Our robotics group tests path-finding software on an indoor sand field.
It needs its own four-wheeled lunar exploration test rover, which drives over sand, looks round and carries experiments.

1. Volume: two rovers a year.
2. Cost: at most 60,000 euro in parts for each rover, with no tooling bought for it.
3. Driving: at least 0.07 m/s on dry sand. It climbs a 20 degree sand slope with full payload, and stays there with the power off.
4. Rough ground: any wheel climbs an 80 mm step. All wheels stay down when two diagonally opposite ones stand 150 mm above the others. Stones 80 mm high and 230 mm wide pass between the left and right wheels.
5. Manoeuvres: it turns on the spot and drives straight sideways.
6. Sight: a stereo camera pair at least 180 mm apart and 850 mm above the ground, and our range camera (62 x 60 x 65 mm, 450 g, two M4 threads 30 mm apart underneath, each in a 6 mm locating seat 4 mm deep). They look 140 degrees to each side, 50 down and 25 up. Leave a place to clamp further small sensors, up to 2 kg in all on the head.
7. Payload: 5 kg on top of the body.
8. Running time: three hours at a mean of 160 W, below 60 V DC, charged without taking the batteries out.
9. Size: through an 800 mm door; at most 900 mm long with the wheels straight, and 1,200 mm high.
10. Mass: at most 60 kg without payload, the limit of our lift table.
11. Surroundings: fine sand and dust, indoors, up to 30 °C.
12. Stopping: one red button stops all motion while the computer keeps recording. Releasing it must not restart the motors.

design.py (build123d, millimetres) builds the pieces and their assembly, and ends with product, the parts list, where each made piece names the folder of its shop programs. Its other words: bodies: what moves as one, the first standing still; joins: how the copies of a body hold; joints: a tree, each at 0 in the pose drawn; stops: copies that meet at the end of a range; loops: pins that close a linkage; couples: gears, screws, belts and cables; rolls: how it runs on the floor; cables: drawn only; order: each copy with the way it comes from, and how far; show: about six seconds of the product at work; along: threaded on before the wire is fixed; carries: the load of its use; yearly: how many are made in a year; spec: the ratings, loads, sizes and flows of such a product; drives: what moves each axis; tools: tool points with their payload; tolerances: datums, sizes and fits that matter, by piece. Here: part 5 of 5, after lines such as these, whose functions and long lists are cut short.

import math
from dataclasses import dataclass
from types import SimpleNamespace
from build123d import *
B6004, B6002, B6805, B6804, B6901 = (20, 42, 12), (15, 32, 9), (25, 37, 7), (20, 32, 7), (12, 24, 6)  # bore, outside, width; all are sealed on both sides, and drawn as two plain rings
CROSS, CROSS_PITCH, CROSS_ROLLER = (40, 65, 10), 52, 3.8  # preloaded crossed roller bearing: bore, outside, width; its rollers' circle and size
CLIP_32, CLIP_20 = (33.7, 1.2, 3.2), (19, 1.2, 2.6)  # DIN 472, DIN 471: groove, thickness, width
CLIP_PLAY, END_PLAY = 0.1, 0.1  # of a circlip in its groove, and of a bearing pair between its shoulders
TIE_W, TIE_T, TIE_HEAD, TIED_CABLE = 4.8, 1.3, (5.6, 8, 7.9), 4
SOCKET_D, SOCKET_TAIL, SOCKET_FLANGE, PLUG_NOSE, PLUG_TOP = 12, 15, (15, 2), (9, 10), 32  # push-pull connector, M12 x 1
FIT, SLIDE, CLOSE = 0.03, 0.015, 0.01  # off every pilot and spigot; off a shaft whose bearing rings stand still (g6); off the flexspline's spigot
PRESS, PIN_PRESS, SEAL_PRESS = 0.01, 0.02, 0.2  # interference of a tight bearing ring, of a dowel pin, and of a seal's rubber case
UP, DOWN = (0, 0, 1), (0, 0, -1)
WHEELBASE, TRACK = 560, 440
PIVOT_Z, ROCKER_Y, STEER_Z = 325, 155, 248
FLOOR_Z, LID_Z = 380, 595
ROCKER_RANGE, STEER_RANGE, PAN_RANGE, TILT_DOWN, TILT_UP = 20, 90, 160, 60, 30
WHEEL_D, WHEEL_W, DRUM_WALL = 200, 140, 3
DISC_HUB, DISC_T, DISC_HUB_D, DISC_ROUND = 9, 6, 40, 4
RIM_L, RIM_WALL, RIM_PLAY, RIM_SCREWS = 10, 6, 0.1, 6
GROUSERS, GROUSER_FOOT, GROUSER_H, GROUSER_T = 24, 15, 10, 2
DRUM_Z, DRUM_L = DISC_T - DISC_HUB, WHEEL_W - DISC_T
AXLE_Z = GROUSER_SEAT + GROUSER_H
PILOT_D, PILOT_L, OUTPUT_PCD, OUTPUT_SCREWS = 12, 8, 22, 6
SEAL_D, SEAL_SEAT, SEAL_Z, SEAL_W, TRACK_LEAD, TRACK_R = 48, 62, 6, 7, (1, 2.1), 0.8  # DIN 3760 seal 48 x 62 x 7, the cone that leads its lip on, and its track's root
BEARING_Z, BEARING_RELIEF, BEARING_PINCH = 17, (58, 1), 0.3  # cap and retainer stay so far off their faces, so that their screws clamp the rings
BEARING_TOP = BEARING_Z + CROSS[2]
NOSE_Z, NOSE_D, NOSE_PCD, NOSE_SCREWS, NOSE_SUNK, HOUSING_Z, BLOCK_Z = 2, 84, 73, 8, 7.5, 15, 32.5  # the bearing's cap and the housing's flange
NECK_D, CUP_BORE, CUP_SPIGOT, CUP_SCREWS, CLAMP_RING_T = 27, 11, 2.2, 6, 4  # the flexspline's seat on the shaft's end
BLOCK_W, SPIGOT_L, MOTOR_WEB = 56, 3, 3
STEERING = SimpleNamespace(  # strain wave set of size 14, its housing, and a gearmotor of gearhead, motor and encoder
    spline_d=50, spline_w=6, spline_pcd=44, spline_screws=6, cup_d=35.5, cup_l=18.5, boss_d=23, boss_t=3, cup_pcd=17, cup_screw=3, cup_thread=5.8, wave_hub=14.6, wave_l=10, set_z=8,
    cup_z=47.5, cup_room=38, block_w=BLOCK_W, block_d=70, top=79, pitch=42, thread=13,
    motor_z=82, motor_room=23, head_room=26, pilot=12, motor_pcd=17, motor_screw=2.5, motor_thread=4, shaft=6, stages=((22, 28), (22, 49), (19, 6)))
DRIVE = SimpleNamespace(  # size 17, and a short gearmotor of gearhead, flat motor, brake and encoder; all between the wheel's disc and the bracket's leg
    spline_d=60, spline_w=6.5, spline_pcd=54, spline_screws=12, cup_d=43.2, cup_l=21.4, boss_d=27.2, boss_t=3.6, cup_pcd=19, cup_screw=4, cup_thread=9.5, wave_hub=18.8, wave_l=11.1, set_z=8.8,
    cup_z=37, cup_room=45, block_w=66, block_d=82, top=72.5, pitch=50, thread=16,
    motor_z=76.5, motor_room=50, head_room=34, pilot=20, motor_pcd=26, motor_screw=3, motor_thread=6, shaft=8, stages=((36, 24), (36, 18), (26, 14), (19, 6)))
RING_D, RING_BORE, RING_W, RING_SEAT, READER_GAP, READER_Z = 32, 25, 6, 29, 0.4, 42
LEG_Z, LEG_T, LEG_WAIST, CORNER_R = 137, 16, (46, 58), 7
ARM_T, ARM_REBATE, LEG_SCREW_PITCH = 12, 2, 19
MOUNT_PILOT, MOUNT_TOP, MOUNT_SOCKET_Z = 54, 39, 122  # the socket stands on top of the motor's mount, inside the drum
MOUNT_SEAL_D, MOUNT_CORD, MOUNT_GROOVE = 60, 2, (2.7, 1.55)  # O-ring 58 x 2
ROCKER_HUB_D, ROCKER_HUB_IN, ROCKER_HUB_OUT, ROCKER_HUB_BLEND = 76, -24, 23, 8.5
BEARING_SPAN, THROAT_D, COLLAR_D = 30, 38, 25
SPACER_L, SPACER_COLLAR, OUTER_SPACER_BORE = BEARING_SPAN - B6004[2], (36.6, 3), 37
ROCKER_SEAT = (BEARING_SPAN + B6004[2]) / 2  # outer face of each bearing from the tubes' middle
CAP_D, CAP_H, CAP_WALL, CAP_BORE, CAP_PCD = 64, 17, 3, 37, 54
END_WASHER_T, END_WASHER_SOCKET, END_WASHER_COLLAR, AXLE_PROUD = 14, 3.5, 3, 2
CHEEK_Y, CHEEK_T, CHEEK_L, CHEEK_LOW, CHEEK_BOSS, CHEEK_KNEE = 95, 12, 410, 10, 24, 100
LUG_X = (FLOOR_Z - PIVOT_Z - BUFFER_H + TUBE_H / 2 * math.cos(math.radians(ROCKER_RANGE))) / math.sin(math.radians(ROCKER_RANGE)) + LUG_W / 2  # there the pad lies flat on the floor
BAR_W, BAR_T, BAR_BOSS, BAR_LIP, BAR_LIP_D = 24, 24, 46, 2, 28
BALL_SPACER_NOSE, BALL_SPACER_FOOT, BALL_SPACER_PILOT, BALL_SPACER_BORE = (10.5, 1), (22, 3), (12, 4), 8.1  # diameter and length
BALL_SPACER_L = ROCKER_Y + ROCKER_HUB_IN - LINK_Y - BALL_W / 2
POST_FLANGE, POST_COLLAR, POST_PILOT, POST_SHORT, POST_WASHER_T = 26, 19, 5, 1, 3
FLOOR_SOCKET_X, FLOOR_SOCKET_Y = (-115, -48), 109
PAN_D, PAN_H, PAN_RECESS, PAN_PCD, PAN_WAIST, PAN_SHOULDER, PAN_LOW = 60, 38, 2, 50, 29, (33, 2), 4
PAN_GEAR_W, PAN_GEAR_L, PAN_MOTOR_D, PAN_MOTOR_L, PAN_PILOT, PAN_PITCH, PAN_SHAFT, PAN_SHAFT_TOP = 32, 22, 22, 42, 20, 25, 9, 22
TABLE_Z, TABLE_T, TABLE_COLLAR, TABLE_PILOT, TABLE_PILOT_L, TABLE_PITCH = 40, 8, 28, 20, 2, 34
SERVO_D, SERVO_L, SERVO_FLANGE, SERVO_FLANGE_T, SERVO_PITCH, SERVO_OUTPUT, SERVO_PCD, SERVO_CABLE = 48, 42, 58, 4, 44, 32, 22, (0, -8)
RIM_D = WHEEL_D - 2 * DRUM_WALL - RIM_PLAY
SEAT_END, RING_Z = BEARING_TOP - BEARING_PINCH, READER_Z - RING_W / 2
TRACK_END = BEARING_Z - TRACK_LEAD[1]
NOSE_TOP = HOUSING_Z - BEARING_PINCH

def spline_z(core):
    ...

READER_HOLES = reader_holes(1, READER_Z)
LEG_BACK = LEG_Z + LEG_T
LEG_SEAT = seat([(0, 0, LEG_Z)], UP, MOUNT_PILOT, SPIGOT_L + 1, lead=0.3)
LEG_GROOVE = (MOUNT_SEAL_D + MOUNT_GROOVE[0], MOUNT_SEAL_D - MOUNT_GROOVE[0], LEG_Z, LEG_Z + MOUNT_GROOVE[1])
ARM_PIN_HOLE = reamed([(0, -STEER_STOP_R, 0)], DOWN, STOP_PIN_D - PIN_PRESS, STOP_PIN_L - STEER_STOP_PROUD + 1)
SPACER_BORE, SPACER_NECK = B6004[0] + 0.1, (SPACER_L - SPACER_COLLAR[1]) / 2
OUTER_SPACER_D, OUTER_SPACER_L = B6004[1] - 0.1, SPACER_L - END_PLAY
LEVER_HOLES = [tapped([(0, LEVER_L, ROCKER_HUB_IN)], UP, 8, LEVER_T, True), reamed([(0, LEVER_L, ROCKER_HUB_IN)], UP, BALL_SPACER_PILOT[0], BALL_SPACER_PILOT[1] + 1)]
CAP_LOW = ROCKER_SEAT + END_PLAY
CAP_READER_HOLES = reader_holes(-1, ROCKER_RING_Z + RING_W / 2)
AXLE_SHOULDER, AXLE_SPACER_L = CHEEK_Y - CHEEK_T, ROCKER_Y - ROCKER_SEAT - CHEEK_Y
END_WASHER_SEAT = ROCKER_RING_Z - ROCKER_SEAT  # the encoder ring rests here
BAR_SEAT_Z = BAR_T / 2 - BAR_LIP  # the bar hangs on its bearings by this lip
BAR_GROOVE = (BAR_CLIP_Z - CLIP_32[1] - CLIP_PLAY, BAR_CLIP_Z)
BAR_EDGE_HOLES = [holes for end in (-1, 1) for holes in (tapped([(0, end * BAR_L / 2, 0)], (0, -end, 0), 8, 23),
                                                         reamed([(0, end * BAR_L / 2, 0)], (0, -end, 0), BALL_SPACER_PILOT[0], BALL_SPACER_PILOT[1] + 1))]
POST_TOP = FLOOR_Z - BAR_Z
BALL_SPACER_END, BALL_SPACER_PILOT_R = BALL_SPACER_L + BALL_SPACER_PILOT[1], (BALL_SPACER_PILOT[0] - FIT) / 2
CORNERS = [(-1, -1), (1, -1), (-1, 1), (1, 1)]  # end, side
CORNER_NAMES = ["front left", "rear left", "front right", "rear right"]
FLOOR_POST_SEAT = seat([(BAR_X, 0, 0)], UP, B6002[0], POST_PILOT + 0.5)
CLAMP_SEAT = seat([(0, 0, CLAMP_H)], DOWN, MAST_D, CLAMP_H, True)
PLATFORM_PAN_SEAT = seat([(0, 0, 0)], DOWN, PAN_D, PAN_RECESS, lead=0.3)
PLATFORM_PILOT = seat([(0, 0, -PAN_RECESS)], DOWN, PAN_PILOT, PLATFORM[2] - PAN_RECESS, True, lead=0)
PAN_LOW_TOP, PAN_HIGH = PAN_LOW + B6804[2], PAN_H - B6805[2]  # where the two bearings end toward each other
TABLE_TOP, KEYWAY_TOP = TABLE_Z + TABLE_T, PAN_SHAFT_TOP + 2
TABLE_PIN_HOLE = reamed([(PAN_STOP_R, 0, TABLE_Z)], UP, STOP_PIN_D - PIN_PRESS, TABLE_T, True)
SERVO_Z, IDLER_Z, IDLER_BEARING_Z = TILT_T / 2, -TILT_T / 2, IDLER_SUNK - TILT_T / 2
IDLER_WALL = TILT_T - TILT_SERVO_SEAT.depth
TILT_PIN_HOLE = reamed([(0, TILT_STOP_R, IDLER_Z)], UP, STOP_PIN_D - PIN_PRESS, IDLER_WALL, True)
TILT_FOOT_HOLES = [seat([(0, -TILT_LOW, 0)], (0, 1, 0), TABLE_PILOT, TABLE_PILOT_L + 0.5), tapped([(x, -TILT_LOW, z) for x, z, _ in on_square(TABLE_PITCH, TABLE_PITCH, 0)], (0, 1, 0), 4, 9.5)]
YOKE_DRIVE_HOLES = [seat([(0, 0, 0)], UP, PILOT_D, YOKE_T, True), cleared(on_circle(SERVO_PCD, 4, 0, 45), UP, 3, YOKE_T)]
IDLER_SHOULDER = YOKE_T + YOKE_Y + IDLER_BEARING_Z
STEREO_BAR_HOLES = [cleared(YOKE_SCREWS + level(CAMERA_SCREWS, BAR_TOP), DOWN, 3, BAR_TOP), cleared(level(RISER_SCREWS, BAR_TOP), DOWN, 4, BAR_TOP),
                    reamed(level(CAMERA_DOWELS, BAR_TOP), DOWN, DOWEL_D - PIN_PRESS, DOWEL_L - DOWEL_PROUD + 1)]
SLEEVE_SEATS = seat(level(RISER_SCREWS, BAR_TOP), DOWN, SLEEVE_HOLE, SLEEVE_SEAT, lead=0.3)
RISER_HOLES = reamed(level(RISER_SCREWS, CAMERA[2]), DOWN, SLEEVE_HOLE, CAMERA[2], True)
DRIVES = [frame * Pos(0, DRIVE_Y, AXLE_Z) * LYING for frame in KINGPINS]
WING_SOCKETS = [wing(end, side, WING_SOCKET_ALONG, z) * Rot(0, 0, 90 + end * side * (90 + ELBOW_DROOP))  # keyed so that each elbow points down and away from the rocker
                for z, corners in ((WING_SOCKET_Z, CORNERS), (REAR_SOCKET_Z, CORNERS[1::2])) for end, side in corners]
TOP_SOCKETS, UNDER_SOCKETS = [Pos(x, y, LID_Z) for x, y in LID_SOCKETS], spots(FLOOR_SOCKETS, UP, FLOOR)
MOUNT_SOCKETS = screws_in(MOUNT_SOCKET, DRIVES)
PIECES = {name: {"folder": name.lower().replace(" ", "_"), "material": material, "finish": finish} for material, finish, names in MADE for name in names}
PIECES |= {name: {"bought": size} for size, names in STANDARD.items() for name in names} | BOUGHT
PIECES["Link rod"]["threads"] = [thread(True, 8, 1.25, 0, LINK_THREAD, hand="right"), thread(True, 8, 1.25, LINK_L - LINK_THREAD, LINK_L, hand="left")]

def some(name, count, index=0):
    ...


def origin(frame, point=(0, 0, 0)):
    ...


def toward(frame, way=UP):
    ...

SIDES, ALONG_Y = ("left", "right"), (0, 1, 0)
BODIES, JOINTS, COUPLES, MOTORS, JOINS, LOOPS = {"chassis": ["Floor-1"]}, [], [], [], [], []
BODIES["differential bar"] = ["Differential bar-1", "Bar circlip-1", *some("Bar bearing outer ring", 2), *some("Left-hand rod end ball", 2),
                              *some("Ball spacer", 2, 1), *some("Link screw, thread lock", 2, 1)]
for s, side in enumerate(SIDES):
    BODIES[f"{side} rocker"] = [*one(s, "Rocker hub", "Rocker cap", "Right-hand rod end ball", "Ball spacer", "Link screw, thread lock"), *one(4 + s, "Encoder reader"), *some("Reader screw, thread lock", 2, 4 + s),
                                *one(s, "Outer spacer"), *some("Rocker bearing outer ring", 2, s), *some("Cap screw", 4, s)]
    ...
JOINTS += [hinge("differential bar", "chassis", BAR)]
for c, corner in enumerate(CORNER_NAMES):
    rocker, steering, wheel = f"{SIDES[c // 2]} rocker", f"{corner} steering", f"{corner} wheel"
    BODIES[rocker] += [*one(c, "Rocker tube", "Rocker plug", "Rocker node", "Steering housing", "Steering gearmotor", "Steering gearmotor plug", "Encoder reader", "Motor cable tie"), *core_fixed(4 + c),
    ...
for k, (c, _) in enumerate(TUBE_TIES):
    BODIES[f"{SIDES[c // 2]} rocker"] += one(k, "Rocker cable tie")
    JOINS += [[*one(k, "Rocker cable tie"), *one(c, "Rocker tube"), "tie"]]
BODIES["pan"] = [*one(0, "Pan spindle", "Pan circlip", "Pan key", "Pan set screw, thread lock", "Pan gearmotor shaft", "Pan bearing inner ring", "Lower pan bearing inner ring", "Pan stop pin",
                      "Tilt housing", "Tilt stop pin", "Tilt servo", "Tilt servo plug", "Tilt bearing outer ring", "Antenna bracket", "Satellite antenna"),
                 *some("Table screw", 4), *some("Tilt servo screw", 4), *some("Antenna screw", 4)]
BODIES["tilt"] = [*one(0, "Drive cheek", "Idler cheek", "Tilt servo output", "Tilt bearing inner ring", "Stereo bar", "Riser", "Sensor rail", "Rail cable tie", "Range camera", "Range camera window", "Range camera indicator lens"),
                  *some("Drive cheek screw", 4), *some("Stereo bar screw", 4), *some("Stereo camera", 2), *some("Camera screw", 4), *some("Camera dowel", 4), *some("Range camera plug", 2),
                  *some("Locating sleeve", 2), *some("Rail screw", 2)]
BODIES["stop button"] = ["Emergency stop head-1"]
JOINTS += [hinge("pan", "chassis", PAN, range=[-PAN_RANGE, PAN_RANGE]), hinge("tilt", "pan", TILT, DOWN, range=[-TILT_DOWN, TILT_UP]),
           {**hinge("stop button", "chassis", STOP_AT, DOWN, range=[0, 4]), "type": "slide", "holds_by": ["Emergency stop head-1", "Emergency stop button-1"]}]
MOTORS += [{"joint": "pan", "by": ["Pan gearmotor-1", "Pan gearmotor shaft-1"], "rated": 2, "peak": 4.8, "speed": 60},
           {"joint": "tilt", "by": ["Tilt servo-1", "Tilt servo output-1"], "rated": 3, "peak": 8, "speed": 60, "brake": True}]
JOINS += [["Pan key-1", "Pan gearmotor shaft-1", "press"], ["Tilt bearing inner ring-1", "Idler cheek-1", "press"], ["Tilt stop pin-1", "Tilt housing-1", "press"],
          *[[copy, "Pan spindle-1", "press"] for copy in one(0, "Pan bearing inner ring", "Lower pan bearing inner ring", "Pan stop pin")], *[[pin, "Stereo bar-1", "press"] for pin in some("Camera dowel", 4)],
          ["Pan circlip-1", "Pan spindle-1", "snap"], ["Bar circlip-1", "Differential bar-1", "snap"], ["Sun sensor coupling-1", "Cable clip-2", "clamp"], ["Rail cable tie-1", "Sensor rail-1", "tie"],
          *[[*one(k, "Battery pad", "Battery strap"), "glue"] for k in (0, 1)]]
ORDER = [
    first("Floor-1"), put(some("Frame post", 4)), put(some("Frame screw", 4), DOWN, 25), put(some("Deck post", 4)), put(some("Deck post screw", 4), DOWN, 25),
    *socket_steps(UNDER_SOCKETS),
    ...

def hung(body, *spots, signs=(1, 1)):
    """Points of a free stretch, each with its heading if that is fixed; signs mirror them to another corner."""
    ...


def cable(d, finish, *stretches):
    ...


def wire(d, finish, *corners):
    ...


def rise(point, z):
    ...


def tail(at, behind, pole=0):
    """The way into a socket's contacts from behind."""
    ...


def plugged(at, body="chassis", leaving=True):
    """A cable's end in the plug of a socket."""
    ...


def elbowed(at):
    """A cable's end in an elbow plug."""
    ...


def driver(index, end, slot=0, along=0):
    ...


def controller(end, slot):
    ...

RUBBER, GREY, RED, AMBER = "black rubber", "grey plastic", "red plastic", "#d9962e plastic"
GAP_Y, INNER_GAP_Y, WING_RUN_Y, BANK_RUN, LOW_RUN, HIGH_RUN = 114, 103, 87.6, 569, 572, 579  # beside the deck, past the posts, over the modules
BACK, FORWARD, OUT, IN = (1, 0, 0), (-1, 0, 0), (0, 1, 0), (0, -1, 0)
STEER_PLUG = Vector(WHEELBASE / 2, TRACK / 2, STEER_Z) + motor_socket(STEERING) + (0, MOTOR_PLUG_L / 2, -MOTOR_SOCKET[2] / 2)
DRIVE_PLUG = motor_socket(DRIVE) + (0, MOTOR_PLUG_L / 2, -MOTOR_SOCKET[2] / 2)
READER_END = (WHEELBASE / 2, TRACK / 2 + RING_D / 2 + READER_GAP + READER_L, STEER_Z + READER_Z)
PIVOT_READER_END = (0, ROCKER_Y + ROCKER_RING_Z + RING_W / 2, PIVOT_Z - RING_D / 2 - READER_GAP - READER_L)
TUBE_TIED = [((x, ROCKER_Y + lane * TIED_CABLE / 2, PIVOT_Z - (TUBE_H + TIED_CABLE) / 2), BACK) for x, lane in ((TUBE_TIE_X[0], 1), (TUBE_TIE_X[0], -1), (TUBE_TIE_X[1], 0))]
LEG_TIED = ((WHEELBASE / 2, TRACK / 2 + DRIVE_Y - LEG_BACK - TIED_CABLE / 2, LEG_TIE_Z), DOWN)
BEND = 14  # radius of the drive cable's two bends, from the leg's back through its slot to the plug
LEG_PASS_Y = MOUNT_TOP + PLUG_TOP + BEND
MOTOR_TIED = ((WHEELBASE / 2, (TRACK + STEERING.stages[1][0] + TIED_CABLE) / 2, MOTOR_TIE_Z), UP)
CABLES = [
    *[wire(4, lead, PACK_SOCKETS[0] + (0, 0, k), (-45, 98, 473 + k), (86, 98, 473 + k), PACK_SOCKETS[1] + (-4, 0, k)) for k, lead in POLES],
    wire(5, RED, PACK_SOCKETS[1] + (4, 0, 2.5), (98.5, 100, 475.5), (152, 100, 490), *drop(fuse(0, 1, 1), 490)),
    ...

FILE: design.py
for c, (corner, signs) in enumerate(zip(CORNER_NAMES, CORNERS)):
    (end, side), rocker, steering = signs, f"{SIDES[c // 2]} rocker", f"{corner} steering"
    steers, drives = [driver(2 * (side + 1) + k, side) for k in ((0, 1) if end < 0 else (3, 2))]

    def down_beside(start, z):
        return [*rise(start, LOW_RUN), (start[0], side * GAP_Y, LOW_RUN), (start[0], side * GAP_Y, z)]

    def to_wing(start, at):
        z = origin(at)[2]
        return wire(4, GREY, *down_beside(start, z), (start[0] + end * 35, side * WING_RUN_Y, z), *tail(at, 6))

    CABLES += [to_wing(steers, WING_SOCKETS[c]),
               cable(4, RUBBER, elbowed(WING_SOCKETS[c]), hung("chassis", (258, 74, 378), (266, 68, 330), signs=signs),
                     hung(rocker, (236, 88, 288), (202, 130, 294), TUBE_TIED[0], (250, 178, 303), (246, 198, 324), (226, 222, 358), (254, 252, 360), MOTOR_TIED, (STEER_PLUG, UP), signs=signs))]
    if end > 0:
        at = WING_SOCKETS[4 + c // 2]
        CABLES += [to_wing(drives, at)]
        to_rocker = elbowed(at) + hung("chassis", (264, 68, 394), (274, 62, 330), signs=signs) + hung(rocker, (242, 88, 281), (208, 128, 290), signs=signs)
    else:
        at = UNDER_SOCKETS[side + 1]  # the front one of each side, so that the loop stays short and high
        CABLES += [wire(4, GREY, *down_beside(drives, 410), (-70, side * GAP_Y, 410), *tail(at, 410 - FLOOR_Z - SOCKET_TAIL))]  # past the rocker reader's lead
        to_rocker = plugged(at) + hung("chassis", (110, 112, 310), (82, 122, 272), signs=signs) + hung(rocker, (58, 146, 280), (80, 155, 304), TUBE_TIED[2], (145, 154, 296), ((LUG_X, 153, 285), BACK), signs=signs)
    CABLES += [cable(4, RUBBER, to_rocker, hung(rocker, TUBE_TIED[1], (256, 146, 300), (284, 126, 294), signs=signs),
                     hung(steering, (310, 100, 286), (308, 74, 272), (286, 86, 258), (280, 113, 252), LEG_TIED, ((*LEG_TIED[0][:2], AXLE_Z + LEG_PASS_Y + BEND), DOWN), signs=signs),
                     hung(steering, *[(origin(DRIVES[c], (0, LEG_PASS_Y, z)), toward(DRIVES[c], DOWN)) for z in (LEG_BACK + TIED_CABLE / 2 - BEND, MOUNT_SOCKET_Z + BEND)]),
                     plugged(MOUNT_SOCKETS[c], steering, False)),
               cable(2.5, GREY, hung(steering, (origin(MOUNT_SOCKETS[c], (0, 0, -SOCKET_TAIL)), DOWN),
                                     *[(origin(DRIVES[c], DRIVE_PLUG - (0, 0, back)), toward(DRIVES[c])) for back in (3, 0)]))]  # inside the mount
    CABLES += [cable(1.5, AMBER, hung(rocker, (Vector(READER_END) + (1.6 * k, 0, 0), OUT), (288 + 6 * k, 278, 282), (304 + 12 * k, 274, 270 + 6 * k), (316 + 10 * k, 268, 300), (300 + 5 * k, 258, 338),
                                      (290 + k, 250, 370), (286 + k, 242, 392), (STEER_PLUG + (4, 1.6 * k, 0), UP), signs=signs)) for k in (-1, 0, 1) if corner != "front right"]
for side, name, at in zip((-1, 1), SIDES, UNDER_SOCKETS[1::2]):
    CABLES += [wire(3, GREY, *rise(controller(side, 8), 555), (135, side * FLOOR_SOCKET_Y, 555), (135, side * FLOOR_SOCKET_Y, 455), *tail(at, 455 - FLOOR_Z - SOCKET_TAIL)),
               cable(3, RUBBER, plugged(at), hung("chassis", (-60, 118, 295), (-66, 140, 250), (-38, 170, 226), (-6, 183, 250), signs=(1, side)), hung(f"{name} rocker", (PIVOT_READER_END, UP), signs=(1, side)))]


# ---- Tolerances
def band(d, z, size, ra=1.6, **position):
    """A round seat on the piece's own axis, and its fit."""
    return {"at": [0, 0, z], "d": d, "size": size, "ra": ra, **position}


def bores(holes, size="H7", **position):
    """The fit of each bored or reamed hole of a set."""
    return [{"at": [round(v, 3) for v in Vector(p) + Vector(holes.way) * holes.depth / 2], "d": holes.d, "size": size, "ra": 1.6, **position} for p in holes.at]


def shoulder(r, z, place=0.03):
    """A face across the axis, and how closely it lies to the first datum."""
    return {"at": [0, r, z], "place": place}


def fits(*features, face=None, register=None):
    """face, register: radius and height of a point on the face that seats the piece, and on the seat that centres it."""
    datums = [[0, *point] for point in (face, register) if point]
    return {"general": "ISO 2768-mK", **({"datums": datums} if datums else {}), "features": list(features)}


def housing_fits(core, *more):
    """Bearing seat and spline seat are finished at one chucking."""
    middle = BEARING_Z + CROSS[2] / 2
    return fits(band(CROSS[1], middle, "H6"), band(core.spline_d, spline_z(core) + core.spline_w, "H7", position=0.02), shoulder(NOSE_PCD / 2, HOUSING_Z, 0.05),
                shoulder(core.cup_room / 2 + 1, spline_z(core), 0.05), *more, face=(BEARING_RELIEF[0] / 2 + 1.5, BEARING_TOP), register=(CROSS[1] / 2, middle))


def shaft_fits(core, *more):
    """Bearing seat, spigot and seal's track are ground at one setting."""
    middle = BEARING_Z + CROSS[2] / 2
    return fits(band(CROSS[0], middle, "h5", 0.8), band(CUP_BORE - CLOSE, core.cup_z + 1, "js6", position=0.01), band(SEAL_D, TRACK_END - 2, "h9", 0.4), band(PILOT_D - FIT, -PILOT_L / 2, "js9"),
                shoulder(CROSS[0] / 2 - 1, SEAT_END, 0.05), shoulder(CUP_BORE / 2 + 1, core.cup_z, 0.05), *more, face=(CROSS[0] / 2 + 1.5, BEARING_Z), register=(CROSS[0] / 2, middle))


def carrier_fits(core, *more):
    """The Oldham hub takes up what is left between the motor's pilot and the spigot."""
    spigot = (core.spline_d - FIT, core.top - SPIGOT_L / 2)
    return fits(band(*spigot, "js7"), band(core.pilot, core.motor_z - MOTOR_WEB / 2, "H7", position=0.04), *more, face=(core.spline_d / 2 + 1, core.top), register=(spigot[0] / 2, spigot[1]))


TIGHT = [-0.008, 0.005]  # on the drawn size of a tight inner ring's seat: the k6 of 20 and 25 mm
NOSE_FITS = fits(band(CROSS[1] - FIT, BEARING_Z - 1, "js7"), band(SEAL_SEAT, SEAL_Z + 2, "H8", position=0.05), shoulder(NOSE_PCD / 2, NOSE_TOP, 0.05),
                 face=(BEARING_RELIEF[0] / 2 + 1.5, BEARING_Z), register=((CROSS[1] - FIT) / 2, BEARING_Z - 1))
TOLERANCES = {
    "Drive housing": housing_fits(DRIVE), "Steering housing": housing_fits(STEERING, *bores(READER_HOLES[0])), "Drive bearing cap": NOSE_FITS, "Bearing cap": NOSE_FITS,
    "Drive output shaft": shaft_fits(DRIVE), "Output shaft": shaft_fits(STEERING, band(RING_BORE, READER_Z, "h8")),
    "Motor mount": carrier_fits(DRIVE, band(MOUNT_PILOT - FIT, LEG_Z + SPIGOT_L / 2, "js7")), "Rocker node": carrier_fits(STEERING),
    "Wheel disc": fits(band(PILOT_D, -DISC_HUB / 2, "H8"), band(RIM_D, DRUM_Z + RIM_L / 4, "h8")), "Wheel drum": fits(band(WHEEL_D - 2 * DRUM_WALL, RIM_L / 4, "H8")),
    "Bracket arm": fits(band(PILOT_D, -ARM_T / 2, "H8"), *bores(ARM_PIN_HOLE)),
    "Bracket leg": fits(*bores(LEG_SEAT), shoulder(MOUNT_SEAL_D / 2, LEG_GROOVE[3], 0.05), face=(MOUNT_TOP - 3, LEG_Z)),
    "Inner spacer": fits(band(SPACER_BORE, SPACER_L / 2, "H9"), band(SPACER_COLLAR[0], SPACER_L / 2, "h9"), shoulder(COLLAR_D / 2 - 1, SPACER_L), face=(COLLAR_D / 2 - 1, 0)),
    "Outer spacer": fits(band(OUTER_SPACER_D, SPACER_L / 2, "h9"), band(OUTER_SPACER_BORE, SPACER_L / 2, "H9"), shoulder(OUTER_SPACER_BORE / 2 + 1, OUTER_SPACER_L), face=(OUTER_SPACER_BORE / 2 + 1, 0)),
    "Axle spacer": fits(band(SPACER_BORE, AXLE_SPACER_L / 2, "H9")),
    "Rocker hub": fits(band(B6004[1], 0, "H7"), *bores(LEVER_HOLES[1]), shoulder(THROAT_D / 2 + 1, -ROCKER_SEAT), face=(CAP_PCD / 2, ROCKER_HUB_OUT)),
    "Rocker cap": fits(band(B6004[1] - FIT, ROCKER_HUB_OUT - 0.7, "js7"), *bores(CAP_READER_HOLES[0]), shoulder(THROAT_D / 2 + 0.5, CAP_LOW), face=(CAP_PCD / 2, ROCKER_HUB_OUT)),
    "Rocker axle": fits(*[band(B6004[0] - SLIDE, end * ROCKER_Y, "js6") for end in (-1, 1)]),
    "Chassis cheek": fits(band(B6004[0], CHEEK_T / 2, "H7")),
    "End washer": fits(band(B6004[0], AXLE_PROUD, "H7"), band(RING_BORE, END_WASHER_SEAT + RING_W / 2, "h8")),
    "Differential bar": fits(band(B6002[1], 0, "H7"), *bores(BAR_EDGE_HOLES[1]), *bores(BAR_EDGE_HOLES[3]), shoulder(CLIP_32[0] / 2 - 0.4, BAR_GROOVE[0], 0.05), face=(BAR_LIP_D / 2 + 1, BAR_SEAT_Z)),
    "Differential post": fits(band(B6002[0] - SLIDE, 0, "js6"), band(B6002[0] - FIT, POST_TOP + POST_PILOT / 2, "js7")), "Floor": fits(*bores(FLOOR_POST_SEAT)),
    "Ball spacer": fits(band(2 * BALL_SPACER_PILOT_R, BALL_SPACER_L + BALL_SPACER_PILOT[1] / 2, "js7"), band(BALL_SPACER_BORE, BALL_SPACER_L / 2, "H11", 3.2)),
    "Mast platform": fits(*bores(PLATFORM_PAN_SEAT), *bores(PLATFORM_PILOT, position=0.02), face=(PAN_PILOT / 2 + 3, -PAN_RECESS), register=(PAN_D / 2, -PAN_RECESS / 2)),
    "Pan housing": fits(band(B6805[1], PAN_H - 3, "H7"), band(B6804[1], PAN_LOW + 3, "H7", position=0.03), band(PAN_D - FIT, 0, "js7", position=0.03), shoulder(PAN_WAIST / 2 + 1, PAN_LOW_TOP + END_PLAY),
                        face=(PAN_SHOULDER[0] / 2 + 1, PAN_HIGH), register=(B6805[1] / 2, PAN_H - 3)),
    "Pan spindle": fits(band(B6805[0] + PRESS, PAN_H - 3, TIGHT), band(B6804[0] + PRESS, PAN_LOW + 3, TIGHT), band(PAN_SHAFT, PAN_LOW + 3, "H7", position=0.02), band(TABLE_PILOT - FIT, TABLE_TOP + 1, "js7"),
                        *bores(TABLE_PIN_HOLE), shoulder(B6804[0] / 2 + 0.5, PAN_LOW_TOP), face=(B6805[0] / 2 + 0.5, PAN_H), register=((B6805[0] + PRESS) / 2, PAN_H - 3)),
    "Tilt housing": fits(band(SERVO_D, 0, "H7"), band(B6901[1], IDLER_Z + IDLER_WALL / 2, "H7", position=0.03), *bores(TILT_FOOT_HOLES[0]), *bores(TILT_PIN_HOLE),
                         face=(SERVO_D / 2 + 2, SERVO_Z), register=(SERVO_D / 2, 0)),
    "Drive cheek": fits(*bores(YOKE_DRIVE_HOLES[0])), "Idler cheek": fits(band(B6901[0] + PRESS, IDLER_SHOULDER + 3, TIGHT)),
    "Stereo bar": fits(*bores(STEREO_BAR_HOLES[2]), *bores(SLEEVE_SEATS, "H9")), "Riser": fits(*bores(RISER_HOLES, "H8")), "Mast clamp": fits(*bores(CLAMP_SEAT, "H8")),
}

SPOT_TURN = round(math.degrees(math.atan2(WHEELBASE, TRACK)))  # steering angle for a turn on the spot
product = {
    "name": "Four-wheeled lunar test rover",
    "yearly": 2,
    "pieces": PIECES,
    "bodies": BODIES,
    "joins": JOINS,
    "joints": JOINTS,
    "loops": LOOPS,
    "couples": COUPLES,
    "stops": [{"joint": "left rocker", "at": ROCKER_RANGE, "between": ["Rocker stop buffer-1", "Floor-1"]},
              {"joint": "left rocker", "at": -ROCKER_RANGE, "between": ["Rocker stop buffer-2", "Floor-1"]}],
    "drives": MOTORS,
    "tools": [{"on": "Lid-1", "at": [120, 0, LID_Z], "payload_kg": 5}],
    "rolls": {"along": [-1, 0, 0], "wheels": [[f"{corner} wheel", *some("Grouser", GROUSERS, c)] for c, corner in enumerate(CORNER_NAMES)]},
    "carries": [{"on": ["Lid-1"], "newtons": 50}],
    "tolerances": TOLERANCES,
    "cables": CABLES,
    "order": ORDER,
    "show": [
        {"move": {"roll": 250, "tilt": -35}, "seconds": 2},
        {"move": {"pan": 100, "tilt": 10}, "seconds": 1.2},
        {"move": {"pan": -60, **{f"{corner} steering": end * side * -SPOT_TURN for corner, (end, side) in zip(CORNER_NAMES, CORNERS)}}, "seconds": 1.6},
        {"move": {"pan": 0, "tilt": 0, **{f"{corner} steering": 0 for corner in CORNER_NAMES}}, "seconds": 1.2},
    ],
    # All drives at their ratings at once would make it 280 W. The packs hold 614 Wh. The rocker's load is that at its stop, on two diagonal wheels: 510 N on the pad.
    "spec": {"grams": 50000, "size": [780, 580, 1077], "volts": 25.6, "watts": 160, "run_hours": 3,
             "loads": [{"joint": "left rocker", "newton_metres": 90}, {"joint": "front left wheel", "newton_metres": 24}, {"joint": "front left steering", "newton_metres": 15}]},
}
